Noodle restaurants that sell knife-cut noodles depend on one skilled cook, who shaves strips from a loaf of stiff dough straight into the boiling pot. At a rush he can't keep up, and he is hard to replace. A catering-equipment dealer wants a noodle shaving machine to sell to such restaurants and to the fitters who equip their kitchens. The cook puts on a loaf, sets how thick and wide the noodles are, and presses start. The strips must fly into the pot.

The kitchen is steamy and floury, at up to 40 °C. The machine is wiped down daily, not hosed. What touches the dough must come off with ordinary keys for washing by hand. Staff roll the machine aside to clean the floor. Some kitchens keep it on a bench, so two people must be able to lift the working part onto one. One press must stop everything, and nothing may move again until start is pressed.

| Need | Target or limit |
|---|---|
| Loaf | up to 5 kg; 320 x 140 mm, 90 mm high |
| Output while cutting | 200 strips a minute or more |
| Strip | 1 to 2.5 mm thick, up to 10 mm wide |
| Cutting resistance | 20 N for each strip being cut |
| Pot | 500 mm across, rim 850 mm high, close in front |
| Supply | 220 V single phase, earthed; 400 W |
| Size, moving parts included | 700 mm deep, 600 mm wide, 1,350 mm high |
| Mass, empty | 60 kg |
| Stability, loaded | stands on a 10° slope |
| Closing gaps beside the moving parts, away from the cut | 25 mm for fingers (ISO 13854) |
| Volume | 400 a year |
| Works cost | 1,000 euro |

**Design reasoning**

**What the loaf and the rush ask**

Every strip needs a full pass over 320 mm of dough, then a fresh place to cut. One knife would need 200 strokes a minute. Two knives need 100, and inertia forces fall to a quarter. I take two knives, 80 mm apart, at 117 strokes: up to 233 strips a minute. Each covers half the loaf, so the sideways travel also halves.

The cut loads the drive with 2 x 20 N. The lift must carry the dough and hold it still under the knives.

**Swinging knives over an arched tray**

Knives on a straight slide would need some 500 mm of stroke, with rails above the dough, in flour. I hang them from a swinging gantry instead, whose bearings sit inside the cabinet. The edges run at 553 mm from the pivot.

A flat tray would waste dough: over 320 mm the knives' arc drops 553 - √(553² - 160²) = 24 mm, and that much would stay uncut in the middle. So the tray is arched to a 550 mm radius. At the top of the lift it is concentric with the knives' path.

Column and tray lean 21° forward. At the loaf's front end the knives then travel 38° below the horizontal, towards the pot; upright, it would be 17°.

The posts are 22 mm square stainless tube with a 1.5 mm wall. Cutting bends each at its rocker plate by 20 N x 478 mm / 754 mm³ = 13 MPa, and the edge gives about 0.5 mm. Each rocker turns on its own stub pin, because the lift column stands where a through shaft would run. Two spaced bearings per pin take the rod's overhung pull.

**A crank sets the stroke**

A reversing servo could swing the gantry, but it costs more and a fault could overrun the stroke. A crank with a 38 mm throw, pulling an 83 mm rocker tail, fixes the stroke by geometry and runs from a plain induction gearmotor. The cost aim settles it.

Two knives ask 40 N x 0.553 m = 22 N m at the pivot, or 22 x 38/83 = 10 N m at the crank in mid stroke. The 150 W motor gives 1.02 N m x 12 x 0.8 = 9.8 N m continuously through its 6:1 gearhead and a 2:1 toothed belt, and 15 N m at its peak. The load is high for only part of each turn. A spring-applied brake on the motor holds the knives whenever its supply is cut.

The 20 mm cross shaft has both keyways milled in one set-up, so the two cranks pull in phase.

**0.17 seconds to move the dough**

The stroke runs on behind the loaf. A sensor at the far rocker reports when the edges are 183 mm behind the tray's crown. They stay behind that point for 119° of crank, and at 700° a second that is 0.17 s. Only then does the tray step.

Sideways it steps up to 11 mm. A 4 mm screw would have to turn at 2,200 rpm to reach 148 mm/s. A roller chain on a 14-tooth sprocket does it at 100 rpm, and the motor's worm holds the place. The drive gives 100 N; bringing about 9 kg to speed in 0.03 s takes 44 N.

Upwards it steps one noodle thickness per pass, and here holding matters more than speed. A Tr16x4 screw at 500 rpm gives 33 mm/s. About 18.6 kg rises along the column: 18.6 x 9.81 x cos 21° = 170 N, against 290 N rated. The screw's thread is steep enough to need a friction of 0.09 to hold by itself.

Between its sensors the lift travels 94 mm, so the knives clear the tray by 99 mm at the bottom and 5 mm at the top.

**Catching and throwing the strip**

Each knife is a scoop folded from 0.8 mm 420 steel, hardened, then ground at its front edge. It stands 30° nose down. Behind it, a 65° face in the milled aluminium holder turns the strip up and throws it. Slots under the knife's two screws set its height 2 mm each way.

**Sheet without tools**

At 400 a year, 40,000 euro of press tools would add 100 euro a machine in the first year. So covers, tray, stand and side frames are laser-cut and folded. They need straight bends (only the tray's arch is rolled), corner reliefs, and clinch nuts where the sheet is too thin to thread.

Skins are 1 mm 304; the stand's posts and rails are 2 mm 304. The side frames are 3 mm zinc-plated steel, since they stay behind the covers and carry pivot, shaft, motor and column in one cut pattern. Most plates and blocks of the lift are 6061 aluminium, sawn or laser-cut, then milled or drilled. Pivot pins and spacers are turned. Motors, guides, bearings, chains, castors and switchgear are bought.

A 1 mm panel can't carry a handle. Both handles of a side are screwed to a 4 mm aluminium plate behind the panel, which stands on three stays from the side frame.

**Flour, leads and the stop button**

Brushes close the slots round the gantry's and the tray's posts. The electrics sit on a panel at the rear, with a splash wall on each side, behind a gasketed hatch. One conduit runs to the button box, another to the moving head with slack for the lift. The latter ends in a bracket on the head's bed, so the head's cover comes off without undoing a lead.

Stop is a red mushroom head 40 mm across, since a hand in a hurry can miss a 22 mm cap. The other buttons stand 33 mm apart, where the head would overlap its neighbour by 1.5 mm; so that one is 41 mm below it. Once pressed, the head stays in until it is turned, and it opens a self-holding relay. That cuts both 24 V drives and the knife motor and sets its brake, whatever the controller does. Turning the head out moves nothing: only start closes the relay again.

**Building and servicing**

The stand is bolted up first. The lift column is built on the bench, then the far side frame, knife motor, near side frame, shaft, belt, cranks and rockers go on. This chassis drops over two pilot pins in the base and is screwed from below. Electrics, panels and roof follow, then head, tray and knives. The rear cover closes the cabinet, and the leads are joined through its hatch.

For washing, the tray slides off two studs after two M5 screws are out. Each knife has two M4 screws, each holder one M6.

**Check against the brief**

The model that follows has no guard yet, and its scoops are too wide; these and the other changes named below hold up its release.

- Loaf: size met; 99 mm of height at the tray's crown and 94 at the loaf's ends, and 360 mm of length before the knives meet a moving loaf. The last 5 mm stays on the tray and is kneaded in again. The hold is to be tested. Weight and cut pull the loaf towards the boiling pot with 5 x 9.81 x sin 21° + 40 = 58 N, and on a smooth tray only the stickiness of the wetted dough would keep it there. So eight laser-cut bars, 140 mm long and 2 mm high, are welded across the tray. They bear on the dough with 58 N / (8 x 140 x 2 mm²) = 0.026 MPa, and clear the knives by 3 mm, or by 1 mm at the lift's hard stop. A knife slid right down its slots stands 2 mm lower and would strike the bars at that stop, so its 5 mm over the tray must be set again whenever it has been off.
- Output: to be tested. Each pass sweeps about 160 mm, so on a 140 mm loaf the outermost cuts miss: 233 x 140/160 = 204 strips a minute, hardly above the target.
- Strip: thickness met, with steps to 3 mm. Width follows the sideways steps, to 11 mm, but is missed once a pass: the first cut beside the loaf's middle takes the scoop's full 14 mm or more. The scoop must narrow until it cuts 10 mm at most, and the steps to match. The slope of its flanks has to be worked out: at today's slope, with the scoop 30° nose down, a strip 2.5 mm thick allows a floor of only 10 - 2 x 2.5/cos 30° x 8/8.2 = 4.4 mm, while upright flanks pinch the strip. How freely it then runs is to be tested. Timing is missed at 3 mm: that lift step is estimated at 0.18 s, over the 0.17 s window, and waiting out a stroke would put the output under 200. The lift must get faster, or its steps end at 2.5 mm; either is then to be tested.
- Cutting resistance: not shown yet. The cut takes 10 N m of the motor's peak of 15; what swinging the gantry adds has to be worked out, and the motor's heating is to be tested.
- Pot: where strips land is to be tested.
- Supply: to be tested. Knife motor and brake draw 1.5 A x 220 V = 330 VA, and the 24 V supply about 75 W for lift and controls. That is near 405 VA; the power in watts is lower, since an induction motor's current lags.
- Size: met without the guard; about 620 deep, 520 wide and 1,217 high over the swinging knives. The guard must keep within the limits too, even when lifted.
- Mass: the sum of the pieces comes to about 55 kg. That is under 60, but the guard comes on top and has only 5 kg left; to be weighed.
- Stability: to be tested; the estimate is 13° without the guard, which adds weight high up, so the angle must be worked out again with it.
- Finger gaps: met where the posts near their slots' ends, 25 mm or more, and 25 mm between post and tray cradle at the hard stop, 28 where the sensor halts the tray.
- Washing and rolling: met by the few screws, and by castors of which two have brakes. But the knives' and holders' screws are set with threadlocker, which each wash would undo; they need a lock that can be used again.
- Lifting onto a bench: to be tested. Four bolts free the cabinet from its stand. Its centre of mass is estimated at 20 mm ahead of its middle and 120 mm above the handles, so on one handle a side it would tip. Each side has two, 18 mm behind the middle and 100 mm ahead of it. The centre stays between them until the cabinet leans back by atan(38/120) = 18°. Its weight without the stand still has to be set against what two people may lift. On a bench it would stand on its screw heads, 3 mm up, which throttles the air slots; it needs feet, which aren't in the model yet.
- Stop and restart: met by the relay circuit only while its relays open; one that sticks closed would keep what it feeds live. A second relay must be added in series with each, and all of them monitored; to be proved on the first machine.
- Steam, flour and 40 °C: to be tested; cooling air enters through slots in the base and leaves round the column.
- Volume: served by processes without dedicated press tools.
- Cost: not costed; parts and labour have to be added up before release. Crank drive, folded sheet and bought drives serve it.

Weak spots remain. The knives have no guard, which leaves the loaf easy to load but a hand able to reach them. They and the stop circuit need a risk assessment before sale. A guard must enclose the knives' sweep except towards the pot, and open the stop relay when lifted; its front opening and the knives' stopping time have to be worked out, and loading takes one more move. The roof is open round the column, so steam gets in and hosing is ruled out. The anodised holders won't stand dishwasher detergent. If vibration lets the lift creep, it needs a brake.

design.py (build123d, millimetres) builds the pieces and their assembly, and ends with product, the parts list, where each made piece names the folder of its shop programs. Its other words: bodies: what moves as one, the first standing still; joins: how the copies of a body hold; joints: a tree, each at 0 in the pose drawn; stops: copies that meet at the end of a range; loops: pins that close a linkage; couples: gears, screws, belts and cables; cables: drawn only; order: each copy with the way it comes from, and how far; show: about six seconds of the product at work; bends: pressed aside as the other moves; carries: the load of its use; yearly: how many are made in a year; spec: the ratings, loads, sizes and flows of such a product; drives: what moves each axis; tools: tool points with their payload; unit: two parts of one bought reducer or screw. Part 1 of 4:

FILE: design.py
"""Noodle shaving machine: a crank-driven gantry swings two knives over an arched dough tray that lifts and traverses."""

import math
from functools import cache

from build123d import *


SKIN, SHEET, PLATE, THICK = 1, 2, 3, 6  # stock thicknesses
SIDES = (-1, 1)  # near, far
PITCH = {3: 0.5, 4: 0.7, 5: 0.8, 6: 1, 8: 1.25, 10: 1.5, 12: 1.75, 24: 3}
CLEAR = {3: 3.4, 4: 4.5, 5: 5.5, 6: 6.6, 8: 9, 10: 11}
LEAD_IN, EDGE_BREAK = 0.5, 0.3
DEBURR, RELIEF_L = 0.2, 15  # the break on cut edges that a hand meets; a cover's shorter edges lie in its corner reliefs
CLINCH_HOLE = {3: 4.2, 4: 5.4, 5: 6.4, 6: 8.7}
DOWEL_D, DOWEL_L, DOWEL_OUT, DOWEL_SEAT, DOWEL_SLIP = 4, 12, 3, 3.98, 4.1

# Stand
STAND_L, STAND_W, STAND_H, STAND_TOP = 460, 392, 200, 420
ANGLE, ANGLE_BOLT_IN, ANGLE_END_GAP = 40, 22, 5
LEG_X, LEG_Y, LEG_D, LEG_THREAD = 187, 172, 24, 70
CASTOR_H, CASTOR_PLATE, WHEEL_D, WHEEL_W, TRAIL, STEM_D, STEM_L = 70, (70, 44), 42, 20, 16, 12, 20
STEM_THREAD, LEG_CHAMFERS = (STEM_D, STEM_L + 4), (1, 2)
CASTOR_HOLES, CASTOR_HOLE_D = (56, 35), 5
LEG_L = STAND_TOP - STAND_H + SHEET - CASTOR_H
CABINET_BOLT_X, DRIVER_HOLE, SOCKET_RIM = 150, 16, 22
LEG_IN = (STAND_L / 2 - LEG_X, STAND_W / 2 - LEG_Y)  # from the stand's corner

# Cabinet, from the middle of its base; the outline's corners are (x, z)
CABINET_L, CABINET_W = 440, 380
NOSE, APEX, RIDGE, EAVE = (CABINET_L / 2, 165), (-77, 357), (-82, 337), (-CABINET_L / 2, 262)
ROOF_SLOPE, STEP_U, STEP_FOOT_V = 14, 58, 83
FRONT_LAP, REAR_LAP, ROOF_LAP, ROOF_LIP = 22, 15, 14, 18
BASE_RIM, PANEL_SCREW_Z, PANEL_SCREW_X = 28, 18, (-195, 0, 208)
PANEL_Y = CABINET_W / 2 - SKIN  # outer face of the side panels
REAR_SCREW_Y, REAR_SCREW_Z, REAR_FLANGE = 178, (60, 230), 20
VENT_W, VENT_L, VENT_PITCH = 4, 60, 12
HATCH, HATCH_Z, HATCH_R, LID_LAP, GASKET_T, GASKET_GAP = (270, 158), 163, 6, 14, 1.5, 1.2
HANDLE_AT, HANDLE_PLATE, BAIL_W, BAIL_H, BAIL_D, GRIP_D = (-18, 120), (112, 42), 94, 50, 7, 11
HANDLES_AT = (HANDLE_AT, (100, 120))  # behind and ahead of the cabinet's centre of mass
BACKING_T, STAY_D, STAY_THREAD, STAY_SINK = 4, 12, (4, 12), 9.2
STAYS_AT = ((HANDLE_AT[0], 45), (-5, 250), (150, 163))  # clear of rocker, rod and crank
BACKING_TOP, BACKING_NOSE = ((-62, 337), (-5, 322), (32, 313)), (200, 152)  # under the panel's upper and front edges
BOX_X, BOX_Z, BOX_W, BOX_H, BOX_DEPTH, BOX_TAB = -137, 118, 72, 190, 56, 20
BUTTON_X, BUTTON_PITCH, STOP_GAP, BUTTON_HOLE, LEGEND_X = -2, 33, 8, 22.3, 28  # the gap and the legends clear the stop button's wide head
CONDUIT_D, GLAND_D, GLAND_L, CORD_GLAND_D = 18.5, 20, 30, 16

# Column: U runs along the tray, V along the lift, both from the gantry's pivot
TILT = 21
PIVOT = (-54, 203)
FRAME_Y, FRAME_X, FRAME_NOSE_Z, FRAME_FLANGE = 108, (-138, 208), 150, 32
FRAME_SCREW_X, FRAME_SCREW_Y, ROOF_SCREW_X = (-120, 35, 175), 127, (35, 100)
PILOT_X, PILOT_D, PILOT_PLAY = (-90, 120), 6, 0.3
TIE_AT, TIE_D, TIE_THREAD = (165, 142), 12, (6, 16)
SUPPORT_U, SUPPORT_T, SUPPORT_V = 37, 10, (-75, 178)
SUPPORT_SCREW_V = (-55, 40, 120)
SUPPORT_WINDOW, BRACKET_POCKET = (0, 80, 140), (70, 90, 60)  # middle, height, width
POCKET_DEPTH, POCKET_R, SUPPORT_DOWEL_V, TOP_DOWEL_Y = 16, 12, (-35, 100), 46
CAP_L, CAP_W, CAP_SCREW_Y = 49, 94, 20
BRUSH_T, BRUSH_BACK, BRUSH_TONGUE = 1.5, 8, 18
FINGER_GAP, REAR_NOTCH = 25, 82  # ISO 13854: posts stay a finger's gap from the ends of their slots and from the tray
BRACKET_U, BRACKET_T, COLUMN_W, BRACKET_V = -33, 20, 165, (-10, 254)
RAIL_Y, ROD_U, ROD_D, RAIL_SCREW_V, RAIL_SCREW_Y, RAIL_THREAD = 60, 14, 20, (35, 185), 15, 13
GUIDE_V, GUIDE_L, GUIDE_HOLES = (75, 145), 50, 35
LIFT_DOWN, LIFT_UP, SCREW_D, SCREW_LEAD, JOURNAL_D = 40, 60, 16, 4, 12
NUT_BLOCK_W, NUT_BLOCK_L, NUT_BLOCK_H, NUT_D, NUT_CIRCLE, NUT_THREAD, NUT_SCREW_Y = 60, 48, 25, 22, 32, 10, 21
STEADY_W, STEADY_L, STEADY_H, STEADY_BORE, STEADY_SCREW_Y = 50, 37, 15, JOURNAL_D + 0.2, 15
STEADY_V = BRACKET_V[0] + NUT_BLOCK_H + LIFT_UP
MOTOR_PLATE_T, MOTOR_PLATE_END, MOTOR_PLATE_SCREW_U = 12, 127, (-20, 105)
FOOT_BEARING, FOOT_SHOULDER_D, RETAINER_SCREW_Y, SPROCKET_SPACER_L = (12, 28, 8), 24, 22, 6
LIFT_MOTOR_W, LIFT_MOTOR_HOLES, LIFT_MOTOR_OFFSET, LIFT_MOTOR_PASS, CHAIN_TAKE_UP, LIFT_LEAD_Y = 70, 58, 15, 26, 3, -15
TOP_BLOCK_L, TOP_BLOCK_H, TOP_SCREW_Y = 88, 20, (-60, 0, 60)
GUSSET_DROP, GUSSET_SCREWS = 22, ((10, 10), (64, 10), (10, -12))
HEAD_SPACER_D, HEAD_SPACER_H, HEAD_SPACERS = 16, 10, ((-22, 32), (43, 66))
FLAG_L, FLAG_W, FLAG_HOLE_X, FLAG_HOLE_Y, FLAG_REACH, FLAG_V = 45, 34, 10, 7, 26, 5
LIFT_FLAG_T, HEAD_FLAG_T = 6, 8  # they pass their sensors at 1.5 and 2
LOW_OVERRUN, HIGH_OVERRUN, END_OVERRUN = 4, 2, 3  # from where a flag's edge trips its sensor to the hard stop
SENSOR_W, SENSOR_HOLE_X, SENSOR_HOLE_Y = 18, 17, 5.25
BUFFER_D, BUFFER_L = 15, 25

# 04C roller chain on 14-tooth sprockets
CHAIN_PITCH, TEETH, ROLLER_D, TOOTH_W, HUB_D, HUB_L, DRIVE_SHAFT_D = 6.35, 14, 3.3, 2.8, 20, 10, 10
SPROCKET_R = CHAIN_PITCH / 2 / math.sin(math.pi / TEETH)
LIFT_LINKS, TRAVERSE_LINKS = 42, 86
LIFT_MOTOR_U = ROD_U + (LIFT_LINKS - TEETH) * CHAIN_PITCH / 2

# Gantry: the posts stand behind the pivot, so that the knives run concentric with the tray at the top of the lift
POST, POST_WALL, POST_R, POST_Y, POST_LEAN, POST_OFFSET, POST_ENDS = 22, 1.5, 2, 153, 4, -47, (-15, 568)
CROSSBAR_T, KNIFE_Y, KNIFE_SLOT = 10, 40, (10, 7.5)
CAP_DOWELS, CROSSBAR_DOWEL_DEPTH = ((-6, -6), (6, 6)), DOWEL_OUT + 2  # they keep the posts from twisting under the rods' pull
HOLDER_X, HOLDER_W, HOLDER_H, HOLDER_LIP, HOLDER_BOLT_X = (-14, 36), 58, 20, 5, -1  # from the crossbar's middle; lip and off-centre bolt let it on one way only
EDGE_R, EDGE_AHEAD, KNIFE_TILT = 553, 39, 30  # the edge from the pivot and from the line of the posts; the knives stand nose down
KNIFE_L, KNIFE_T, KNIFE_DEPTH, KNIFE_FLOOR, KNIFE_MOUTH, KNIFE_BEVEL = 22, 0.8, 9, 14, 30, 20
KNIFE_SCREW_BACK, KNIFE_SCREW_Y, KNIFE_SETTING = 13.5, (-21.5, 24.5), 8  # unevenly spaced, so one way only; the slots set the gap over the tray 2 each way
CHUTE_X, CHUTE_W, CHUTE_ANGLE = 12, KNIFE_MOUTH + 2, 65  # the holder's face that turns the strip up and throws it
ROCKER_PAD, PIN_SPIGOT_D, PIN_COLLAR_D, PIN_THREAD, TAIL_HOLE = (0, 70), 16, 26, (8, 18), 10.2
ROCKER_BACK, PIN_WASHER = POST_OFFSET - 7, (23, 8.4, 4)
PIVOT_UNIT_D, PIVOT_UNIT_ENDS, PIVOT_FLANGE, PIVOT_HOLES = 54, (-12, 33), (66, 8), 52  # flange housing with two 6004
PARK_SWING, PARK_HEIGHT, PARK_GAP, PARK_SETTING = -22.5, 50, 1.5, 6  # behind this swing the far rocker covers its sensor, and the knives are clear of a loaf 360 long

# Knife drive
TAIL, THROW, ROD_L, CRANK_T, CRANK_HUB_R, SHAFT_D, KEY_W, KEY_L = 83, 38, 160, 12, 22, 20, 6, 32
SHAFT_PLAY, SHAFT_CHAMFER = 0.04, 1
SWING, SWING_MIDDLE = math.degrees(math.asin(THROW / TAIL)), -6.5  # the stroke runs on behind the loaf, which gives the tray time to step
CRANK_UV = (ROD_L, -TAIL * math.cos(math.radians(SWING)))
UNIT_HOLES, UNIT_FLANGE, UNIT_DEPTH, UNIT_RING_D = 90, 11, 33.3, 29.6  # UCFL204 flange bearing
ROD_SPACER_L, BALL_W, ROD_END_L, PULL_ROD_L = 4, 14, 43, 110
BELT_PITCH, BELT_W, BELT_Y, BELT_CENTRES, PULLEY_TEETH = 5, 15, 128.5, 108.3, (24, 48)  # HTD 400-5M
KNIFE_MOTOR_W, KNIFE_MOTOR_HOLES, KNIFE_MOTOR_OFFSET, KNIFE_SHAFT_D, BELT_TAKE_UP = 90, 73.5, 18, 15, 6
BRAKE_D, BRAKE_L, BRAKE_HOLE, CRANK_SPEED = 66, 42, 80, 700

# Head, from the middle of its underside
HEAD_U, HEAD_L, HEAD_W, HEAD_H = -12, 326, 248, 105
HEAD_V = BRACKET_V[1] + TOP_BLOCK_H + HEAD_SPACER_H
HEAD_SCREW_X, HEAD_SCREW_Z, HEAD_GLAND_Z = (38, 138), 16, 21
BED_T, BED_BEND_R, BED_RIM, BED_STOP_H = 5, 7.5, 30, 46
BED_END, GLAND_NOTCH = HEAD_L / 2 - SKIN - 0.5 - 2 * SHEET, 31
GLAND_BRACKET_W, GLAND_BRACKET_H, GLAND_BRACKET_FOOT, GLAND_SCREW_Y = 44, 40, 18, 13
TRAVERSE = 39  # each way: with both knives it sweeps the tray's width
TRAY_POST_X, TRAY_POST_D, TRAY_POST_THREAD, COLLAR_D, COLLAR_H = 98, 20, (8, 16), 30, 6
HEAD_SLOT = (2 * (TRAVERSE + FINGER_GAP) + TRAY_POST_D, TRAY_POST_D + 3)
SQUARE_RAIL_L, SQUARE_RAIL_H, SQUARE_RAIL_PITCH, SQUARE_RAIL_SINK, SLIDE_H, SLIDE_HOLES = 160, 15, 60, 5.3, 28, 26
CARRIAGE_L, CARRIAGE_BAR, CARRIAGE_ARM, CARRIAGE_T, COUNTERSINK_D = 232, 44, 20, 8, 18.2
CARRIAGE_W, CARRIAGE_Z = HEAD_W - 2 * (SKIN + BED_T + TRAVERSE + BUFFER_L), BED_T + SLIDE_H
DRIVE_X, DRIVE_HOLES, IDLER_Y, SPROCKET_Z, IDLER_W = -52, ((-22, 22), (18, 22)), 90, BED_T + 1, 5
IDLER_X = DRIVE_X + math.sqrt((((TRAVERSE_LINKS - TEETH) * CHAIN_PITCH - 2 * IDLER_Y) / 2) ** 2 - IDLER_Y**2)
STUD_D, STUD_NOSE_D, STUD_BORE = 12, 8, 5.2
CHAIN_Z = SPROCKET_Z + HUB_L + TOOTH_W / 2
ANCHOR_X, ANCHOR_SIDES, ANCHOR_L, ANCHOR_H, ANCHOR_HOLES = IDLER_X + SPROCKET_R, (-16, 8), 24, 20, ((-9, -5.5), (-9, 5.5))
COMB_T, CHAIN_WAY = 2.5, (6.4, 4.4)  # the groove's width, and its roof above the chain's middle
HEAD_FLAG_X, LEAD_HOLE_X, LEAD_HOLE = -34, -130, 12

# Tray, from the middle of its underside
TRAY_V, TRAY_W, TRAY_R, TRAY_H, TRAY_HALF_ANGLE = 423, 170, 550, 67, 24.5
CRADLE_X, CRADLE_LIPS, CRADLE_LIP_H, CRADLE_PLAY = (-172, 231), ((-172, -88), (146, 226)), 17, 1
STIFFENER_L, STIFFENER_H, TRAY_SCREW_X, TRAY_SCREW_Y = 97, 13, 218, 70
TOOTH_BAR, TOOTH_BARS, TOOTH_STEP = (3, 140), 8, 4  # width and length, number, and degrees from one to the next
HOOK_X, HOOK_Y, HOOK_SLIDE, HOOK_HOLE, KEYHOLE = -155, 74, 10, 4.2, (15, 11)  # the tray's rear end slides under two studs
HOOK_SHANK, HOOK_NECK, HOOK_HEAD = (4, PLATE + SHEET), (5, SKIN + 0.2), (8, 2.5)  # diameter and length; the head is coned below
TRAY_POST_L = TRAY_V - PLATE - COLLAR_H - HEAD_V - CARRIAGE_Z - CARRIAGE_T

# Electrics, seen from behind on their panel
ELECTRICS_X, ELECTRICS_W, ELECTRICS_H, ELECTRICS_FOOT, ELECTRICS_SCREW_Y = -142, 290, 255, 30, 105
SPLASH_WALL, SPLASH_WALL_Z = 70, (34, 250)  # between the electrics and the posts' notches
BOARD_AT, BOARD_L, BOARD_W, BOARD_T, BOARD_HOLE_IN, STANDOFF_H = (49, 203), 140, 90, 1.6, 5, 10
SUPPLY_AT, SUPPLY_HOLES = (0, 80), (-55, 65)
RELAY_AT, RELAY_HOLES = (-49, 200), 60
REGULATOR_AT, REGULATOR_HOLES = (-100, 185), 112
STRIP_AT, STRIP_HOLES, STRIP_PITCH = (116, 116), 56, 11
GROMMETS, GROMMET_HOLE = ((20, 143), (-94, 60)), 20
EARTH_STUD, COVER_STUD = (-195, -135), (-50, 45)  # (x, y) in the base, (y, z) in the rear cover
CLIP_H, CLIP_BORE = 5, 7
DIAL_D, DIAL_DEPTH, DIAL_SWEEP, DIAL_TICKS = 38, 28, 300, 11
SOCKET_Y = 36
SOCKETS = {  # on the board
    **{name: (x, -SOCKET_Y) for name, x in (("knife relay", -55), ("park", -42), ("lift low", -29), ("lift high", -16), ("lift motor", 12), ("supply", 52))},
    **{name: (x, SOCKET_Y) for name, x in (("traverse motor", -49), ("near end", -28), ("far end", -15), ("raise", 8), ("lower", 19), ("start", 30), ("stop", 52))},
    "thickness": (-60, 2), "width": (-60, 13),
}


def polar(radius, degrees):
    return Vector(radius, 0).rotate(Axis.Z, degrees)


def facing(point, way, across=None):
    """A place whose z points along way."""
    return Plane(point, x_dir=across, z_dir=way).location


def on(frame, places):
    return [frame * place for place in places]


def sideways(x, y, z, side, across=(1, 0, 0)):
    """A place on the near or the far side that faces outward."""
    return facing((x, side * y, z), (0, side, 0), across)


def leaning(u, v):
    """The cabinet's (x, z) of a point of the column."""
    point = (TILTED * Pos(u, 0, v)).position
    return (point.X, point.Z)


def on_slope(down, y):
    """A place on the rear cover's slope, so far down from its ridge."""
    run = (Vector(EAVE) - Vector(RIDGE)).normalized()
    return facing((RIDGE[0] + down * run.X, y, RIDGE[1] + down * run.Y), (run.Y, 0, -run.X), (0, 1, 0))


def rocker_tail(swing=0):
    return polar(TAIL, SWING_MIDDLE - swing - 90)


def crank_pin(swing=0, side=1):
    """(U, V) of the crank pin: one rod's length from the rocker's tail, over the shaft on the back stroke (1) and under it on the cut (-1)."""
    reach = rocker_tail(swing) - Vector(CRANK_UV)
    opening = math.degrees(math.acos((THROW**2 + reach.length**2 - ROD_L**2) / (2 * THROW * reach.length)))
    return Vector(CRANK_UV) + reach.normalized().rotate(Axis.Z, -side * opening) * THROW


FLIP = Rot(180, 0, 0)
CABINET = Pos(0, 0, STAND_TOP)
TILTED = Pos(PIVOT[0], 0, PIVOT[1]) * Rot(0, TILT, 0)
COLUMN = CABINET * TILTED
GANTRY = COLUMN * Rot(0, POST_LEAN, 0)
HEAD = COLUMN * Pos(HEAD_U, 0, HEAD_V)
TRAY = COLUMN * Pos(0, 0, TRAY_V)
ROOF = Pos(APEX[0], 0, APEX[1]) * Rot(0, ROOF_SLOPE, 0)
BOX = sideways(BOX_X, PANEL_Y + BOX_DEPTH, BOX_Z, -1)
ELECTRICS = facing((ELECTRICS_X, 0, 0), (-1, 0, 0), (0, -1, 0))
BOARD = ELECTRICS * Pos(*BOARD_AT, STANDOFF_H - SHEET)
ROOF_L = (STEP_U + SKIN - (TILTED.inverse() * ROOF).position.X) / math.cos(math.radians(TILT - ROOF_SLOPE))
STEP_TOP_V = (TILTED.inverse() * ROOF * Pos(ROOF_L, 0, 0)).position.Z
CRANK_PIN = crank_pin()
CRANK_WAY, ROD_WAY = (CRANK_PIN - Vector(CRANK_UV)).normalized(), (CRANK_PIN - rocker_tail()).normalized()
KEY_WAY = (-CRANK_WAY.X, 0, -CRANK_WAY.Y)
ROD_Y = POST_Y + ROD_SPACER_L + BALL_W / 2
KNIFE_SHAFT = (leaning(*CRANK_UV)[0] + BELT_CENTRES, leaning(*CRANK_UV)[1])
FRAME_OUT, SUPPORT_OUT, MOTOR_PLATE_V = FRAME_Y + PLATE, SUPPORT_U + SUPPORT_T, SUPPORT_V[0] - MOTOR_PLATE_T
CROSSBAR_B = POST_ENDS[1] + THICK
EDGE_Z = math.sqrt(EDGE_R**2 - (POST_OFFSET + EDGE_AHEAD) ** 2) - CROSSBAR_B
KNIFE = Pos(EDGE_AHEAD, 0, EDGE_Z) * Rot(0, KNIFE_TILT, 0)  # on its holder, from the middle of its edge
SEAT = KNIFE * Pos(-KNIFE_SCREW_BACK, 0, KNIFE_DEPTH - KNIFE_T)
CHUTE = Pos(CHUTE_X, 0, 0) * Rot(0, CHUTE_ANGLE, 0)
HATCH_WALL = facing((EAVE[0], 0, HATCH_Z), (-1, 0, 0), (0, -1, 0))
STAY_L = PANEL_Y - SKIN - BACKING_T - FRAME_OUT


def grid(across, along=None):
    return [(i * across / 2, j * (along or across) / 2) for i in SIDES for j in SIDES]


# Where the screws stand: each place lies under a head, z outward. In the cabinet:
PANEL_SCREWS = [sideways(x, PANEL_Y + SKIN * (x > NOSE[0] - FRONT_LAP), PANEL_SCREW_Z, s) for s in SIDES for x in PANEL_SCREW_X]
REAR_SCREWS = [facing((EAVE[0], s * REAR_SCREW_Y, z), (-1, 0, 0)) for s in SIDES for z in REAR_SCREW_Z]
ROOF_SCREWS = [ROOF * Pos(x, s * FRAME_SCREW_Y, 0) for s in SIDES for x in ROOF_SCREW_X]
LIP_SCREWS = [TILTED * facing((STEP_U + SKIN, s * FRAME_SCREW_Y, STEP_TOP_V - ROOF_LIP + 7), (1, 0, 0)) for s in SIDES]
HANDLE_HOLES = [(x, s * 15) for x in (-34, 0, 34) for s in SIDES]
HANDLES = [sideways(x, PANEL_Y, z, s, (-s, 0, 0)) for x, z in HANDLES_AT for s in SIDES]
STAYS = [sideways(x, FRAME_OUT, z, s) for s in SIDES for x, z in STAYS_AT]
LID_HOLES = [(i * (HATCH[0] + LID_LAP) / 2, j * (HATCH[1] + LID_LAP) / 2) for i in (-1, 0, 1) for j in (-1, 0, 1) if i or j]
LID_SCREWS = [HATCH_WALL * Pos(x, y, GASKET_GAP + SKIN) for x, y in LID_HOLES]
HANDLE_SCREWS = [handle * Pos(x, y, 1.5) for handle in HANDLES for x, y in HANDLE_HOLES]
BOX_HOLES = grid(BOX_W - 22, BOX_H + BOX_TAB)
BOX_SCREWS = [BOX * Pos(x, y, SKIN - BOX_DEPTH) for x, y in BOX_HOLES]
RIM_HOLES = [sideways(screw.position.X, PANEL_Y - SKIN, screw.position.Z, math.copysign(1, screw.position.Y)) for screw in PANEL_SCREWS + BOX_SCREWS if screw.position.Z < BASE_RIM]
BUTTONS = [Pos(BUTTON_X, (1.5 - k) * BUTTON_PITCH - STOP_GAP * (k > 0), 0) for k in range(4)]
BOX_GLAND = facing((-4, BOX_H / 2, -BOX_DEPTH / 2), (0, 1, 0))
REAR_GLANDS = [on_slope(80, -55), on_slope(60, 5)]  # buttons, head
NOTCHES = [on_slope(0, s * (POST_Y + POST / 2)) for s in SIDES]
CORD_GLAND = on_slope(128, -125)
DIALS = [on_slope(110, y) for y in (95, 45)]  # the noodles' thickness and width
FUSE, MAINS_SWITCH = (facing((EAVE[0], y, 50), (-1, 0, 0), (0, 0, 1)) for y in (-130, -96))
EARTH_STUDS = [Pos(*EARTH_STUD), facing((EAVE[0], *COVER_STUD), (1, 0, 0), (0, 1, 0))]
FRAME_SCREWS = [Pos(x, s * FRAME_SCREW_Y, 0) * FLIP for s in SIDES for x in FRAME_SCREW_X]
PILOTS = [Pos(x, s * FRAME_SCREW_Y, 0) for s, x in zip(SIDES, PILOT_X)]
FOOT_SCREWS = [Pos(ELECTRICS_X - ELECTRICS_FOOT / 2, s * ELECTRICS_SCREW_Y, 0) * FLIP for s in SIDES]
CABINET_BOLTS = [Pos(x, y, -SHEET) * FLIP for x, y in grid(2 * CABINET_BOLT_X, 2 * LEG_Y)]
TIE_SCREWS = [sideways(TIE_AT[0], FRAME_OUT, TIE_AT[1], s) for s in SIDES]
KNIFE_MOTOR = sideways(KNIFE_SHAFT[0], FRAME_Y, KNIFE_SHAFT[1], 1)
KNIFE_MOTOR_BOLTS = [KNIFE_MOTOR * Pos(x - KNIFE_MOTOR_OFFSET, y, PLATE) for x, y in grid(KNIFE_MOTOR_HOLES)]
# In the column:
PIVOT_UNITS = [sideways(0, FRAME_OUT, 0, s, (0, 0, 1)) for s in SIDES]
SHAFT_UNITS = [sideways(CRANK_UV[0], FRAME_Y, CRANK_UV[1], s, (0, 0, 1)) * FLIP for s in SIDES]
PIVOT_BOLTS = [unit * Pos(x, y, PIVOT_FLANGE[1]) for unit in PIVOT_UNITS for x, y in grid(PIVOT_HOLES)]
UNIT_BOLTS = [unit * Pos(i * UNIT_HOLES / 2, 0, -PLATE) * FLIP for unit in SHAFT_UNITS for i in SIDES]
SUPPORT_SCREWS = [sideways(SUPPORT_U + SUPPORT_T / 2, FRAME_OUT, v, s) for s in SIDES for v in SUPPORT_SCREW_V]
MOTOR_PLATE_SCREWS = [sideways(u, FRAME_OUT, MOTOR_PLATE_V + MOTOR_PLATE_T / 2, s) for s in SIDES for u in MOTOR_PLATE_SCREW_U]
SUPPORT_DOWELS = [sideways(SUPPORT_U + SUPPORT_T / 2, FRAME_Y, v, s) for s in SIDES for v in SUPPORT_DOWEL_V]
CAP_SCREWS = [Pos(SUPPORT_U + SUPPORT_T / 2, s * CAP_SCREW_Y, SUPPORT_V[1] + SKIN) for s in SIDES]
UNDER_SCREWS = [Pos(SUPPORT_U + SUPPORT_T / 2, s * RAIL_Y, MOTOR_PLATE_V) * FLIP for s in SIDES]
GUIDES = [facing((ROD_U, s * RAIL_Y, v), (0, 0, 1), (1, 0, 0)) for s in SIDES for v in GUIDE_V]
GUIDE_SCREWS = [guide * facing((SUPPORT_OUT - ROD_U, y, z), (1, 0, 0)) for guide in GUIDES for y, z in grid(GUIDE_HOLES)]
RAIL_SCREWS = [facing((BRACKET_U + BRACKET_T + 5, s * RAIL_Y + i * RAIL_SCREW_Y, v), (1, 0, 0)) for s in SIDES for i in SIDES for v in RAIL_SCREW_V]
NUT_BLOCK_SCREWS = [facing((BRACKET_U, s * NUT_SCREW_Y, BRACKET_V[0] + NUT_BLOCK_H / 2), (-1, 0, 0)) for s in SIDES]
NUT_HOLES = [polar(NUT_CIRCLE / 2, 45 + 90 * k) for k in range(4)]
STEADY_SCREWS = [facing((SUPPORT_OUT, s * STEADY_SCREW_Y, STEADY_V + STEADY_H / 2), (1, 0, 0)) for s in SIDES]
RETAINER_SCREWS = [Pos(ROD_U, s * RETAINER_SCREW_Y, SUPPORT_V[0] + THICK) for s in SIDES]
LIFT_MOTOR = Pos(LIFT_MOTOR_U, 0, SUPPORT_V[0]) * FLIP
LIFT_MOTOR_SCREWS = [LIFT_MOTOR * Pos(x - LIFT_MOTOR_OFFSET, y, MOTOR_PLATE_T) for x, y in grid(LIFT_MOTOR_HOLES)]
LIFT_BUFFER = Pos(BRACKET_U + BRACKET_T / 2, 0, SUPPORT_V[0])
LIFT_SPROCKET_V = SUPPORT_V[0] - FOOT_BEARING[2] - SPROCKET_SPACER_L
LIFT_FLAG = sideways(BRACKET_U + BRACKET_T / 2, COLUMN_W / 2, FLAG_V, -1, (-1, 0, 0))
LIFT_SENSORS = [facing((BRACKET_U + BRACKET_T / 2 - FLAG_REACH, -FRAME_Y, FLAG_V + v), (0, 1, 0), (0, 0, -1)) for v in (LOW_OVERRUN - LIFT_DOWN - FLAG_W / 2, LIFT_UP - HIGH_OVERRUN + FLAG_W / 2)]
PARK_SENSOR = Rot(0, POST_LEAN + PARK_SWING, 0) * sideways(ROCKER_BACK, FRAME_OUT, PARK_HEIGHT, 1, (PARK_HEIGHT, 0, -ROCKER_BACK))
TOP_SCREWS = [Pos(BRACKET_U + BRACKET_T / 2, y, BRACKET_V[1] + TOP_BLOCK_H) for y in TOP_SCREW_Y]
TOP_DOWELS = [Pos(BRACKET_U + BRACKET_T / 2, s * TOP_DOWEL_Y, BRACKET_V[1]) for s in SIDES]
SIDE_SCREWS = [sideways(BRACKET_U + u, COLUMN_W / 2 + SHEET, BRACKET_V[1] + v, s) for s in SIDES for u, v in GUSSET_SCREWS]
BED_SCREWS = [Pos(u, s * y, HEAD_V + BED_T) for s in SIDES for u, y in HEAD_SPACERS]
CRANKS = [sideways(CRANK_UV[0], POST_Y - CRANK_T / 2, CRANK_UV[1], s, KEY_WAY) for s in SIDES]
# In the head:
COVER_SCREWS = [sideways(x, HEAD_W / 2, HEAD_SCREW_Z, s) for s in SIDES for x in HEAD_SCREW_X]
SQUARE_RAIL_HOLES = [k * SQUARE_RAIL_PITCH for k in (-1, 0, 1)]
SQUARE_RAIL_SCREWS = [Pos(s * TRAY_POST_X, y, BED_T + SQUARE_RAIL_H - SQUARE_RAIL_SINK) for y in SQUARE_RAIL_HOLES for s in SIDES]
DRIVE_SCREWS = [Pos(DRIVE_X + x, s * y, BED_T) for x, y in DRIVE_HOLES for s in SIDES]
IDLER_SCREWS = [Pos(IDLER_X, s * IDLER_Y, CHAIN_Z + IDLER_W / 2) for s in SIDES]
END_SENSORS = [facing((HEAD_FLAG_X - FLAG_REACH, s * (TRAVERSE - END_OVERRUN + FLAG_W / 2), BED_T), (0, 0, 1), (0, s, 0)) for s in SIDES]
HEAD_GLAND = facing((-BED_END - 2 * SHEET, 0, HEAD_GLAND_Z), (-1, 0, 0))
GLAND_SCREWS = [Pos(GLAND_BRACKET_FOOT / 2 - BED_END, s * GLAND_SCREW_Y, -SHEET) * FLIP for s in SIDES]
HEAD_FLAG = facing((HEAD_FLAG_X, 0, CARRIAGE_Z), (0, 0, -1), (-1, 0, 0))
SLIDE_SCREWS = [Pos(s * TRAY_POST_X + x, y, CARRIAGE_Z + CARRIAGE_T) for s in SIDES for x, y in grid(SLIDE_HOLES)]
ANCHOR_SCREWS = [Pos(ANCHOR_X + x, y, CARRIAGE_Z + CARRIAGE_T) for x, y in ANCHOR_HOLES]
CARRIAGE_BUFFERS = [sideways(0, CARRIAGE_W / 2, CARRIAGE_Z + CARRIAGE_T / 2, s) for s in SIDES]
# On a knife holder, on the tray and on the electrics panel:
KNIFE_SCREWS = [SEAT * Pos(0, y, KNIFE_T) for y in KNIFE_SCREW_Y]
CRADLE_SCREWS = [Pos(HEAD_U + s * TRAY_POST_X, 0, 0) for s in SIDES]
TRAY_SCREWS = [Pos(TRAY_SCREW_X, s * TRAY_SCREW_Y, -PLATE) * FLIP for s in SIDES]
HOOKS = [Pos(HOOK_X, s * HOOK_Y, 0) for s in SIDES]
TOOTH_PLACES = [Pos(0, 0, TRAY_H - TRAY_R) * Rot(0, (k - (TOOTH_BARS - 1) / 2) * TOOTH_STEP, 0) * Pos(0, 0, TRAY_R) for k in range(TOOTH_BARS)]
BOARD_HOLES = grid(BOARD_L - 2 * BOARD_HOLE_IN, BOARD_W - 2 * BOARD_HOLE_IN)
STANDOFFS = [Pos(BOARD_AT[0] + x, BOARD_AT[1] + y, -SHEET) for x, y in BOARD_HOLES]
SUPPLY_SCREWS = [Pos(SUPPLY_AT[0] + x, SUPPLY_AT[1], -SHEET) * FLIP for x in SUPPLY_HOLES]
UNIT_SCREWS = [Pos(x, y + s * span / 2, 2) for (x, y), span in ((RELAY_AT, RELAY_HOLES), (REGULATOR_AT, REGULATOR_HOLES), (STRIP_AT, STRIP_HOLES)) for s in SIDES]


def flag_screws(flag, t):
    return [flag * Pos(0, s * FLAG_HOLE_Y, t) for s in SIDES]


def sensor_screws(sensors):
    return [sensor * Pos(SENSOR_HOLE_X, s * SENSOR_HOLE_Y, SENSOR_W - 5) for sensor in sensors for s in SIDES]


def raised(places, height):
    return [place * Pos(0, 0, height) for place in places]


def behind(places, depth):
    """The places of the nuts: on the far face of what the screws pass through."""
    return [place * Pos(0, 0, -depth) * FLIP for place in places]


def side_of(places, side):
    return [place for place in places if place.position.Y * side > 0]


# Features
UP, DOWN = (Align.CENTER, Align.CENTER, Align.MIN), (Align.CENTER, Align.CENTER, Align.MAX)


def drill(places, d, depth):
    """Holes from each place inward."""
    with Locations(*places):
        Cylinder(d / 2, depth, align=DOWN, mode=Mode.SUBTRACT)


def pilot_depth(d, depth):
    return depth + math.ceil(3 * PITCH[d])


def tap(places, d, depth, under=0):
    """Blind threads that start so far under each place, with the tap drill's hole beyond them."""
    core, deep = (d - PITCH[d]) / 2, pilot_depth(d, depth)
    section = Plane.XZ * outline((0, 0), (d / 2, 0), (d / 2, -depth), (core, -depth), (core, -deep), (0, -deep - 0.6 * core))
    with Locations(*[place * Pos(0, 0, -under) for place in places]):
        add(Solid.revolve(section, 360, Axis.Z), mode=Mode.SUBTRACT)


def dowel_holes(places, d=DOWEL_SEAT, depth=DOWEL_L - DOWEL_OUT + 1):
    """Blind, with the drill's point beyond."""
    r = d / 2
    with Locations(*places):
        add(Solid.revolve(Plane.XZ * outline((0, 0), (r, 0), (r, -depth), (0, -depth - 0.6 * r)), 360, Axis.Z), mode=Mode.SUBTRACT)


def block(x, y, z, mode=Mode.ADD):
    """A box between two values on each axis."""
    with Locations((sum(x) / 2, sum(y) / 2, sum(z) / 2)):
        Box(abs(x[1] - x[0]), abs(y[1] - y[0]), abs(z[1] - z[0]), mode=mode)


def disc(d, z0, z1, at=(0, 0), mode=Mode.ADD):
    with Locations((*at, min(z0, z1))):
        Cylinder(d / 2, abs(z1 - z0), align=UP, mode=mode)


def outline(*points):
    return Face(Wire.make_polygon([Vector(p) for p in points]))


def turned(*points):
    """Revolves a half section of (radius, z) about z."""
    revolve(Plane.XZ * outline(*points), Axis.Z)


def hull(*discs):
    """The face that a band round discs (x, y, radius) encloses; the discs go anticlockwise."""
    spans = []
    for (x0, y0, r0), (x1, y1, r1) in zip(discs, discs[1:] + discs[:1]):
        out = polar(1, math.degrees(math.atan2(y1 - y0, x1 - x0) - math.acos((r0 - r1) / math.hypot(x1 - x0, y1 - y0))))
        spans.append((Vector(x0, y0) + out * r0, Vector(x1, y1) + out * r1))
    edges = []
    for (a, b), (c, _) in zip(spans, spans[1:] + spans[:1]):
        edges += [Edge.make_line(a, b), Edge.make_tangent_arc(b, b - a, c)]
    return Face(Wire(edges))


def flats(path, t, radius=None):
    """The straight runs (start, end, normal to the left) of a sheet whose right face follows a path; the inner bend radius is t, unless given."""
    path, radius = [Vector(p) for p in path], radius or t
    ways = [(b - a).normalized() for a, b in zip(path, path[1:])]
    turns = [math.atan2(a.cross(b).Z, a.dot(b)) for a, b in zip(ways, ways[1:])]
    setbacks = [0, *((radius + t * (turn > 0)) * math.tan(abs(turn) / 2) for turn in turns), 0]
    return [(path[k] + way * setbacks[k], path[k + 1] - way * setbacks[k + 1], Vector(-way.Y, way.X)) for k, way in enumerate(ways)]


def folded(path, t, radius=None):
    """The section of that sheet."""
    runs, edges = flats(path, t, radius), []
    for depth in (0, t):
        lines = [(a + left * depth, b + left * depth) for a, b, left in runs]
        edges += [Edge.make_line(a, b) for a, b in lines]
        edges += [Edge.make_tangent_arc(b, b - a, c) for (a, b), (c, _) in zip(lines, lines[1:])]
    edges += [Edge.make_line(end, end + left * t) for end, left in ((runs[0][0], runs[0][2]), runs[-1][1:])]
    return Face(Wire.combine(edges)[0])


def flange(a, b, away, inside, t, height, angle=90, wide=0, mitre=(0, 0)):
    """Folds a flange on the edge a to b of a sheet's outer face; wide carries it past the bend's ends, mitre cuts its tip back at a and b."""
    a, b, along = Vector(a), Vector(b), Vector(away).cross(Vector(inside))
    if (b - a).dot(along) < 0:
        a, b, mitre = b, a, mitre[::-1]
    root, length, flat = Plane(a, x_dir=along, z_dir=inside).location, (b - a).length, height - 2 * t
    revolve(root * outline((0, 0, 0), (length, 0, 0), (length, 0, t), (0, 0, t)), Axis(a + Vector(inside) * 2 * t, along), angle)
    leaf = root * Pos(0, 0, 2 * t) * Rot(angle, 0, 0) * Pos(0, 0, -2 * t)
    extrude(leaf * outline((-wide, 0), (length + wide, 0), (length + wide - mitre[1], flat), (mitre[0] - wide, flat)), t)


def lapped_cover(path, lap, short=0):
    """A cover across the cabinet along a path of (x, z), with a flange over each side panel; the last flange stops short."""
    half, runs = CABINET_W / 2 - 2 * SKIN, flats(path, SKIN)
    extrude(Plane.XZ * folded(path, SKIN), half, both=True)
    corners = [0, *(max(a[2].cross(b[2]).Z, 0) / (1 + a[2].dot(b[2])) * (lap - 2 * SKIN) for a, b in zip(runs, runs[1:])), 0]
    for k, (a, b, left) in enumerate(runs):
        way = (b - a).normalized()
        a, b = a + way * SKIN * (k > 0), b - way * (SKIN if k < len(runs) - 1 else short)
        for s in SIDES:
            flange((a.X, s * half, a.Y), (b.X, s * half, b.Y), (0, s, 0), (left.X, 0, left.Y), SKIN, lap, mitre=corners[k : k + 2])


def deburr(sheet, width, shortest=0):
    """Breaks a sheet's cut edges on both its sides; a width of 0 leaves it as cut. Round holes, the inside of a closed corner and edges under the shortest stay square."""
    if not width:
        return
    beside, faces = {}, sheet.faces().sort_by(SortBy.AREA, reverse=True)
    for face in faces:
        for edge in face.edges():
            beside.setdefault(edge, []).append(face)
    opposite = [face for face in faces if face.normal_at().dot(faces[0].normal_at()) < -0.999]
    sides = [faces[0], min(opposite, key=lambda face: (face.center() - faces[0].center()).length)]
    for side in sides:  # both run on over the bends
        for edge in side.edges():
            sides += [face for face in beside[edge] if face not in sides and face.normal_at(edge @ 0.5).dot(side.normal_at(edge @ 0.5)) > 0.999]
    cut = [edge for edge, pair in beside.items() if sum(face in sides for face in pair) == 1 and not edge.is_closed and edge.length > shortest]
    chamfer([edge for edge in cut if not sheet.part.is_inside(sum((face.normal_at(edge @ 0.5) * 2 * width for face in beside[edge]), edge @ 0.5))], width)


# Stand
def angle_section():
    return folded([(0, ANGLE), (0, 0), (ANGLE, 0)], SHEET)


def stand_rail(length):
    """An angle along x: its upright leg at y = 0, its flange on z = 0."""
    extrude(Plane.YZ * angle_section(), length / 2 - ANGLE_END_GAP, both=True)
    drill([sideways(s * (length / 2 - ANGLE_BOLT_IN), 0, ANGLE / 2, -1) for s in SIDES], CLEAR[8], SHEET)


def notch_ends(length, leg_in):
    """Cuts a rail's flange and bend back at both ends, so that it rests on the corner plates."""
    for s in SIDES:
        block((s * (length / 2 - leg_in - SOCKET_RIM - 1), s * length), (0, ANGLE), (0, THICK), Mode.SUBTRACT)


def make_stand_post(edge=DEBURR):
    with BuildPart() as part:
        extrude(angle_section(), STAND_H, dir=(0, 0, 1))
        for z in (ANGLE / 2, STAND_H - ANGLE / 2):
            drill([facing((ANGLE_BOLT_IN, 0, z), (0, -1, 0)), facing((0, ANGLE_BOLT_IN, z), (-1, 0, 0))], CLEAR[8], SHEET)
        deburr(part, edge)
    return part.part


RAIL_HOLES = [Pos(s * CABINET_BOLT_X, STAND_W / 2 - SHEET - LEG_Y, SHEET) for s in SIDES]


def make_top_rail(edge=DEBURR):
    with BuildPart() as part:
        stand_rail(STAND_L)
        drill(RAIL_HOLES, CLEAR[8], SHEET)
        deburr(part, edge)
    return part.part


def make_bottom_rail(edge=DEBURR):
    with BuildPart() as part:
        stand_rail(STAND_L)
        notch_ends(STAND_L, LEG_IN[0])
        drill(RAIL_HOLES, DRIVER_HOLE, SHEET)  # the driver reaches the cabinet's bolts through these
        deburr(part, edge)
    return part.part


def make_cross_rail(edge=DEBURR):
    with BuildPart() as part:
        stand_rail(STAND_W)
        notch_ends(STAND_W, LEG_IN[1])
        deburr(part, edge)
    return part.part


def make_corner_plate():
    """Welded into the foot of a post, it carries the leg's nut and leads the leg's bending into the post."""
    with BuildPart() as part:
        with BuildSketch():
            with Locations((SHEET, SHEET)):
                RectangleRounded(*[leg + SOCKET_RIM - SHEET for leg in LEG_IN], SHEET, align=Align.MIN)
            with Locations(LEG_IN):
                Circle(LEG_D / 2 + 0.25, mode=Mode.SUBTRACT)
        extrude(amount=THICK)
    return part.part


def make_leg():
    with BuildPart() as part:
        r, (foot, top) = LEG_D / 2, LEG_CHAMFERS
        turned((0, 0), (r - foot, 0), (r, foot), (r, LEG_L - top), (r - top, LEG_L), (0, LEG_L))
        tap([FLIP], *STEM_THREAD)
    return part.part


# Cabinet
def make_base(edge=DEBURR):
    x, y = CABINET_L / 2 - SKIN - 2 * SHEET, PANEL_Y - SKIN - 2 * SHEET
    with BuildPart() as part:
        Box(2 * x, 2 * y, SHEET, align=UP)
        for s in SIDES:
            flange((-x, s * y, 0), (x, s * y, 0), (0, s, 0), (0, 0, 1), SHEET, BASE_RIM)
            flange((s * x, REAR_FLANGE - y, 0), (s * x, y - REAR_FLANGE, 0), (s, 0, 0), (0, 0, 1), SHEET, BASE_RIM)
        drill(RIM_HOLES, CLINCH_HOLE[4], SHEET)
        drill(CABINET_BOLTS, CLEAR[8], 2 * SHEET)
        drill(FRAME_SCREWS, CLEAR[6], SHEET)
        drill(FOOT_SCREWS, CLEAR[5], SHEET)
        drill([pin * FLIP for pin in PILOTS], PILOT_D + 0.1, SHEET)
        drill([EARTH_STUDS[0] * FLIP], 5, SHEET)
        with BuildSketch():  # air comes in under the knife motor and ahead of the electrics' panel, and leaves round the column
            with Locations((KNIFE_SHAFT[0] - KNIFE_MOTOR_OFFSET, 0), (ELECTRICS_X + VENT_L, 0)), GridLocations(0, VENT_PITCH, 1, 12):
                SlotOverall(VENT_L, VENT_W)
        extrude(amount=SHEET, mode=Mode.SUBTRACT)
        deburr(part, edge, BASE_RIM)
    return part.part


def side_panel(side):
    """The flat wall, with a flange turned in at the rear for the rear cover's screws."""
    gap, rear, y = 2 * SKIN + 0.1, EAVE[0] + 3 * SKIN, side * PANEL_Y
    corners = [(EAVE[0], -gap), (NOSE[0], -gap), NOSE, leaning(STEP_U, STEP_FOOT_V), leaning(STEP_U, STEP_TOP_V), APEX, RIDGE, EAVE]
    wall = Face(outline(*corners).outer_wire().offset_2d(-gap, kind=Kind.INTERSECTION))
    extrude(Pos(0, y, 0) * (Plane.XZ * wall), SKIN, dir=(0, -side, 0))
    block((EAVE[0], rear), (0, y), (0, APEX[1]), Mode.SUBTRACT)
    flange((rear, y, BASE_RIM + 4), (rear, y, EAVE[1] - 12), (-1, 0, 0), (0, -side, 0), SKIN, REAR_FLANGE)
    drill(side_of(PANEL_SCREWS + HANDLE_SCREWS, side), CLEAR[4], 3 * SKIN)
    drill(side_of(REAR_SCREWS, side), CLINCH_HOLE[4], 3 * SKIN)


def make_near_panel():
    with BuildPart() as part:
        side_panel(-1)
        for screw in BOX_SCREWS:
            drill([screw], CLEAR[4] if screw.position.Z < BASE_RIM else CLINCH_HOLE[4], 2 * SKIN)
    return part.part


def make_far_panel():
    with BuildPart() as part:
        side_panel(1)
    return part.part


def handle_backing(side):
    """Stands on three stays of the frame: it takes both handles' pull, and backs the side panel's upper and front edges."""
    (foot, hub, front), (rear, crown, brow), y = STAYS_AT, BACKING_TOP, PANEL_Y - SKIN
    limbs = (((*foot, 12), (*HANDLE_AT, 28)), ((*HANDLE_AT, 28), (*hub, 22)), ((*hub, 20), (*crown, 14)), ((*rear, 8), (*brow, 8)), ((*hub, 14), (*front, 11)), ((*front, 10), (*BACKING_NOSE, 8)), ((*HANDLE_AT, 20), (*HANDLES_AT[1], 20)), ((*HANDLES_AT[1], 20), (*front, 12)))
    with BuildSketch(Plane.XZ.offset(-side * y)) as sketch:
        for ends in limbs:
            add(hull(*ends))
        with Locations(*HANDLES_AT):
            RectangleRounded(HANDLE_PLATE[0] - 24, HANDLE_PLATE[1] + 4, 8)
    extrude(sketch.sketch, BACKING_T, dir=(0, -side, 0))
    drill(side_of(HANDLE_SCREWS, side), 4, 2 * BACKING_T)
    with Locations(*[sideways(x, y, z, side) for x, z in STAYS_AT]):
        CounterSinkHole(CLEAR[4] / 2, STAY_SINK / 2, counter_sink_angle=90)


def make_handle_backing():
    with BuildPart() as part:
        handle_backing(-1)
    return part.part


def make_far_backing():
    with BuildPart() as part:
        handle_backing(1)
    return part.part


def make_front_cover(edge=DEBURR):
    with BuildPart() as part:
        lapped_cover([(NOSE[0], 0), NOSE, leaning(STEP_U, STEP_FOOT_V), leaning(STEP_U, STEP_TOP_V - 3)], FRONT_LAP, ROOF_LAP)
        drill([screw for screw in PANEL_SCREWS if screw.position.X > NOSE[0] - FRONT_LAP], CLEAR[4], SKIN)
        drill(LIP_SCREWS, CLINCH_HOLE[4], 2 * SKIN)
        deburr(part, edge, RELIEF_L)
    return part.part


POST_SLOT_Y, POST_SLOT_DROP = (POST_Y - 3, POST_Y + POST + 3), 4  # the slots run over the roof's front edge
POST_SLOT_W = POST_SLOT_Y[1] - POST_SLOT_Y[0]


def make_rear_cover(edge=DEBURR):
    with BuildPart() as part:
        lapped_cover([RIDGE, EAVE, (EAVE[0], 0)], REAR_LAP)
        with Locations(*NOTCHES):  # the posts swing into these
            Box(POST_SLOT_W, 2 * REAR_NOTCH, 4 * SKIN, mode=Mode.SUBTRACT)
        drill([EARTH_STUDS[1] * FLIP], 5, SKIN)
        drill(REAR_SCREWS, CLEAR[4], SKIN)
        drill(REAR_GLANDS, GLAND_D + 0.5, SKIN)
        drill([CORD_GLAND], CORD_GLAND_D + 0.5, SKIN)
        drill([FUSE], 12.5, SKIN)
        drill([MAINS_SWITCH, *DIALS], BUTTON_HOLE, SKIN)
        with BuildSketch(Plane(HATCH_WALL)):  # the electrics are wired and serviced through this hatch
            RectangleRounded(*HATCH, HATCH_R)
        extrude(amount=-SKIN, mode=Mode.SUBTRACT)
        drill(raised(LID_SCREWS, -GASKET_GAP - SKIN), CLINCH_HOLE[4], SKIN)
        deburr(part, edge, RELIEF_L)
    return part.part


def lid_outline():
    with BuildSketch(mode=Mode.PRIVATE) as sketch:
        RectangleRounded(*[side + 2 * LID_LAP for side in HATCH], HATCH_R)
        with Locations(*LID_HOLES):
            Circle(CLEAR[4] / 2, mode=Mode.SUBTRACT)
    return sketch.sketch


def make_service_lid(edge=DEBURR):
    """Carries no wire, so it comes right off."""
    with BuildPart() as part:
        with BuildSketch():
            add(lid_outline())
        extrude(amount=SKIN)
        deburr(part, edge)
    return part.part

def make_lid_gasket():
    with BuildPart() as part:
        with BuildSketch():
            add(lid_outline())
            RectangleRounded(*HATCH, HATCH_R, mode=Mode.SUBTRACT)
        extrude(amount=GASKET_T)
    return part.part


def make_roof(edge=DEBURR):
    lip_angle, half = 90 + TILT - ROOF_SLOPE, CABINET_W / 2 - 2 * SKIN
    rear, front = 2 * SKIN, ROOF_L - 2 * SKIN * math.tan(math.radians(lip_angle / 2))
    with BuildPart() as part:
        block((rear, front), (-half, half), (-SKIN, 0))
        flange((front, -half, 0), (front, half, 0), (1, 0, 0), (0, 0, -1), SKIN, ROOF_LIP, lip_angle)
        flange((rear, -POST_SLOT_Y[0], 0), (rear, POST_SLOT_Y[0], 0), (-1, 0, 0), (0, 0, -1), SKIN, ROOF_LIP)
        for s in SIDES:
            flange((rear, s * half, 0), (front - SKIN, s * half, 0), (0, s, 0), (0, 0, -1), SKIN, ROOF_LAP, mitre=(0, SKIN))
            with Locations(Pos(ROOF_L, s * (POST_Y + POST / 2), 0) * Rot(0, TILT - ROOF_SLOPE, 0) * Pos(0, 0, -POST_SLOT_DROP)):
                Box(4 * SKIN, POST_SLOT_W, 2 * POST_SLOT_DROP, align=UP, mode=Mode.SUBTRACT)
            block((0, ROOF_L - SKIN), [s * y for y in POST_SLOT_Y], (-2 * SKIN, 0), Mode.SUBTRACT)
        for rear, half_width in ((40, COLUMN_W / 2 + 4), (ROOF_L - 25, FRAME_Y + 1)):  # window for the column and its support plate
            block((rear, ROOF_L - 8), (-half_width, half_width), (-SKIN, 0), Mode.SUBTRACT)
        drill(on(ROOF.inverse(), ROOF_SCREWS + LIP_SCREWS), CLEAR[4], SKIN)
        deburr(part, edge, RELIEF_L)
    return part.part


def make_button_box(edge=DEBURR):
    h, back = BOX_H / 2, SKIN - BOX_DEPTH
    with BuildPart() as part:
        hat = [(h + BOX_TAB, back), (h, back), (h, 0), (-h, 0), (-h, back), (-h - BOX_TAB, back)]
        extrude(Plane.YZ * folded(hat, SKIN), BOX_W / 2, both=True)
        drill([Pos(x, y, back) for x, y in BOX_HOLES], CLEAR[4], SKIN)
        drill(BUTTONS, BUTTON_HOLE, SKIN)
        drill([BOX_GLAND], GLAND_D + 0.5, SKIN)
        deburr(part, edge)
    return part.part


def make_box_cheek():
    with BuildPart() as part:
        with BuildSketch() as sketch:
            Rectangle(BOX_H - 2 * SKIN, BOX_DEPTH - SKIN, align=(Align.CENTER, Align.MAX))
            fillet(sketch.vertices().group_by(Axis.Y)[-1], SKIN)
        extrude(amount=SKIN)
    return part.part


# Chassis
def side_frame(side):
    y, foot, up = side * FRAME_Y, SHEET + 2 * PLATE, Vector(0, 0, 1).rotate(Axis.Y, ROOF_SLOPE)
    eaves = [(ROOF * Pos(x, y, -SKIN - 2 * PLATE)).position for x in (ROOF_L - 7, ROOF_L - 20, 20)]
    corners = [(FRAME_X[0], foot), (FRAME_X[1], foot), (FRAME_X[1], FRAME_NOSE_Z), leaning(STEP_U - 5, STEP_FOOT_V - 15), (eaves[0].X, eaves[0].Z), (eaves[2].X, eaves[2].Z), (FRAME_X[0], EAVE[1])]
    extrude(Pos(0, y, 0) * (Plane.XZ * outline(*corners)), PLATE, dir=(0, side, 0))
    flange((FRAME_X[0], y, foot), (FRAME_X[1], y, foot), (0, 0, -1), (0, side, 0), PLATE, FRAME_FLANGE)
    flange(eaves[1], eaves[2], up, (0, side, 0), PLATE, FRAME_FLANGE)
    low = hull((-105, 42, 12), (-52, 42, 12), (-52, 72, 12), (-105, 98, 12))
    high = hull((*leaning(72, -50), 10), (*leaning(118, -30), 10), (*leaning(170, 25), 10), (*leaning(72, 40), 10))
    for window in (low, high):
        extrude(Pos(0, y, 0) * (Plane.XZ * window), PLATE, dir=(0, side, 0), mode=Mode.SUBTRACT)
    drill(on(TILTED, side_of(PIVOT_UNITS, side)), PIVOT_UNIT_D + PILOT_PLAY, PLATE)
    drill(on(TILTED, side_of(PIVOT_BOLTS, side)), CLEAR[5], PIVOT_FLANGE[1] + PLATE)
    drill([TILTED * sideways(CRANK_UV[0], FRAME_OUT, CRANK_UV[1], side)], SHAFT_D + 6, PLATE)
    drill(on(TILTED, side_of(UNIT_BOLTS, side)), CLEAR[10], PLATE)
    drill(side_of(STAYS, side), CLEAR[4], PLATE)
    drill(on(TILTED, side_of(SUPPORT_SCREWS + MOTOR_PLATE_SCREWS, side)), CLEAR[5], PLATE)
    drill(on(TILTED, [dowel * FLIP for dowel in side_of(SUPPORT_DOWELS, side)]), DOWEL_SLIP, PLATE)
    drill(side_of(TIE_SCREWS, side), CLEAR[6], PLATE)
    drill(side_of(FRAME_SCREWS, side), CLINCH_HOLE[6], foot)
    drill([pin * FLIP for pin in side_of(PILOTS, side)], PILOT_D + PILOT_PLAY, foot)
    drill(side_of(ROOF_SCREWS, side), CLINCH_HOLE[4], 2 * PLATE)


def make_near_frame():
    with BuildPart() as part:
        side_frame(-1)
        drill(on(TILTED, sensor_screws(LIFT_SENSORS)), 3, SENSOR_W)
        drill([sideways(KNIFE_SHAFT[0] - KNIFE_MOTOR_OFFSET, FRAME_OUT, KNIFE_SHAFT[1], -1)], BRAKE_HOLE, PLATE)
    return part.part


def make_far_frame():
    with BuildPart() as part:
        side_frame(1)
        with BuildSketch(Plane(TILTED * PARK_SENSOR)):  # the sensor slides along the rocker's way, to time the tray's step
            SlotCenterToCenter(PARK_SETTING, 12.5)
        extrude(amount=-PLATE, mode=Mode.SUBTRACT)
        with BuildSketch(Plane(KNIFE_MOTOR)):  # the motor slides to tension the belt
            SlotCenterToCenter(BELT_TAKE_UP, 36)
            with Locations(*[(x - KNIFE_MOTOR_OFFSET, y) for x, y in grid(KNIFE_MOTOR_HOLES)]):
                SlotCenterToCenter(BELT_TAKE_UP, CLEAR[6])
        extrude(amount=PLATE, mode=Mode.SUBTRACT)
    return part.part


def rod_with_tapped_ends(d, length, thread, depth):
    r = d / 2
    turned((0, 0), (r - LEAD_IN, 0), (r, LEAD_IN), (r, length - LEAD_IN), (r - LEAD_IN, length), (0, length))
    tap([FLIP, Pos(0, 0, length)], thread, depth)


def sleeve(d, bore, length):
    r, edge = d / 2, EDGE_BREAK
    turned((bore / 2, 0), (r - edge, 0), (r, edge), (r, length - edge), (r - edge, length), (bore / 2, length))


def make_tie_bar():
    with BuildPart() as part:
        rod_with_tapped_ends(TIE_D, 2 * FRAME_Y, *TIE_THREAD)
    return part.part


def make_stay():
    with BuildPart() as part:
        rod_with_tapped_ends(STAY_D, STAY_L, *STAY_THREAD)
    return part.part


def make_electrics_panel():
    with BuildPart() as part:
        half = ELECTRICS_W / 2 - 2 * SHEET
        extrude(Plane.YZ * folded([(SHEET, ELECTRICS_FOOT), (SHEET, -SHEET), (ELECTRICS_H, -SHEET)], SHEET), half, both=True)
        for s in SIDES:
            flange(*[(s * half, z, -SHEET) for z in SPLASH_WALL_Z], (s, 0, 0), (0, 0, 1), SHEET, SPLASH_WALL)
        drill(on(ELECTRICS.inverse(), FOOT_SCREWS), CLINCH_HOLE[5], 2 * SHEET)
        drill([place * FLIP for place in STANDOFFS], CLINCH_HOLE[3], SHEET)
        drill(SUPPLY_SCREWS, CLEAR[3], SHEET)
        drill(UNIT_SCREWS, CLINCH_HOLE[4], 2 * SHEET)
        drill([Pos(*at) for at in GROMMETS], GROMMET_HOLE, SHEET)
    return part.part


def make_control_board():
    with BuildPart() as part:
        with BuildSketch():
            Rectangle(BOARD_L, BOARD_W)
            with Locations(*BOARD_HOLES):
                Circle(1.6, mode=Mode.SUBTRACT)
        extrude(amount=BOARD_T)
    return part.part


# Knife drive
KEY_Y, KEY_SEAT, KEY_TOP = POST_Y - 2 - KEY_L / 2, SHAFT_D / 2 - 3.5, SHAFT_D / 2 + 2.5
KEYWAY_TOP = KEY_TOP + 0.3


def make_cross_shaft():
    with BuildPart() as part:
        Cylinder((SHAFT_D - SHAFT_PLAY) / 2, 2 * POST_Y)
        chamfer(part.edges().filter_by(GeomType.CIRCLE), SHAFT_CHAMFER)
        with BuildSketch(Plane.YZ.offset(KEY_SEAT)):  # both keyways in line, so that the cranks are in phase
            with Locations((0, -KEY_Y), (0, KEY_Y)):
                SlotOverall(KEY_L, KEY_W, rotation=90)
        extrude(amount=KEY_W, mode=Mode.SUBTRACT)
    return part.part
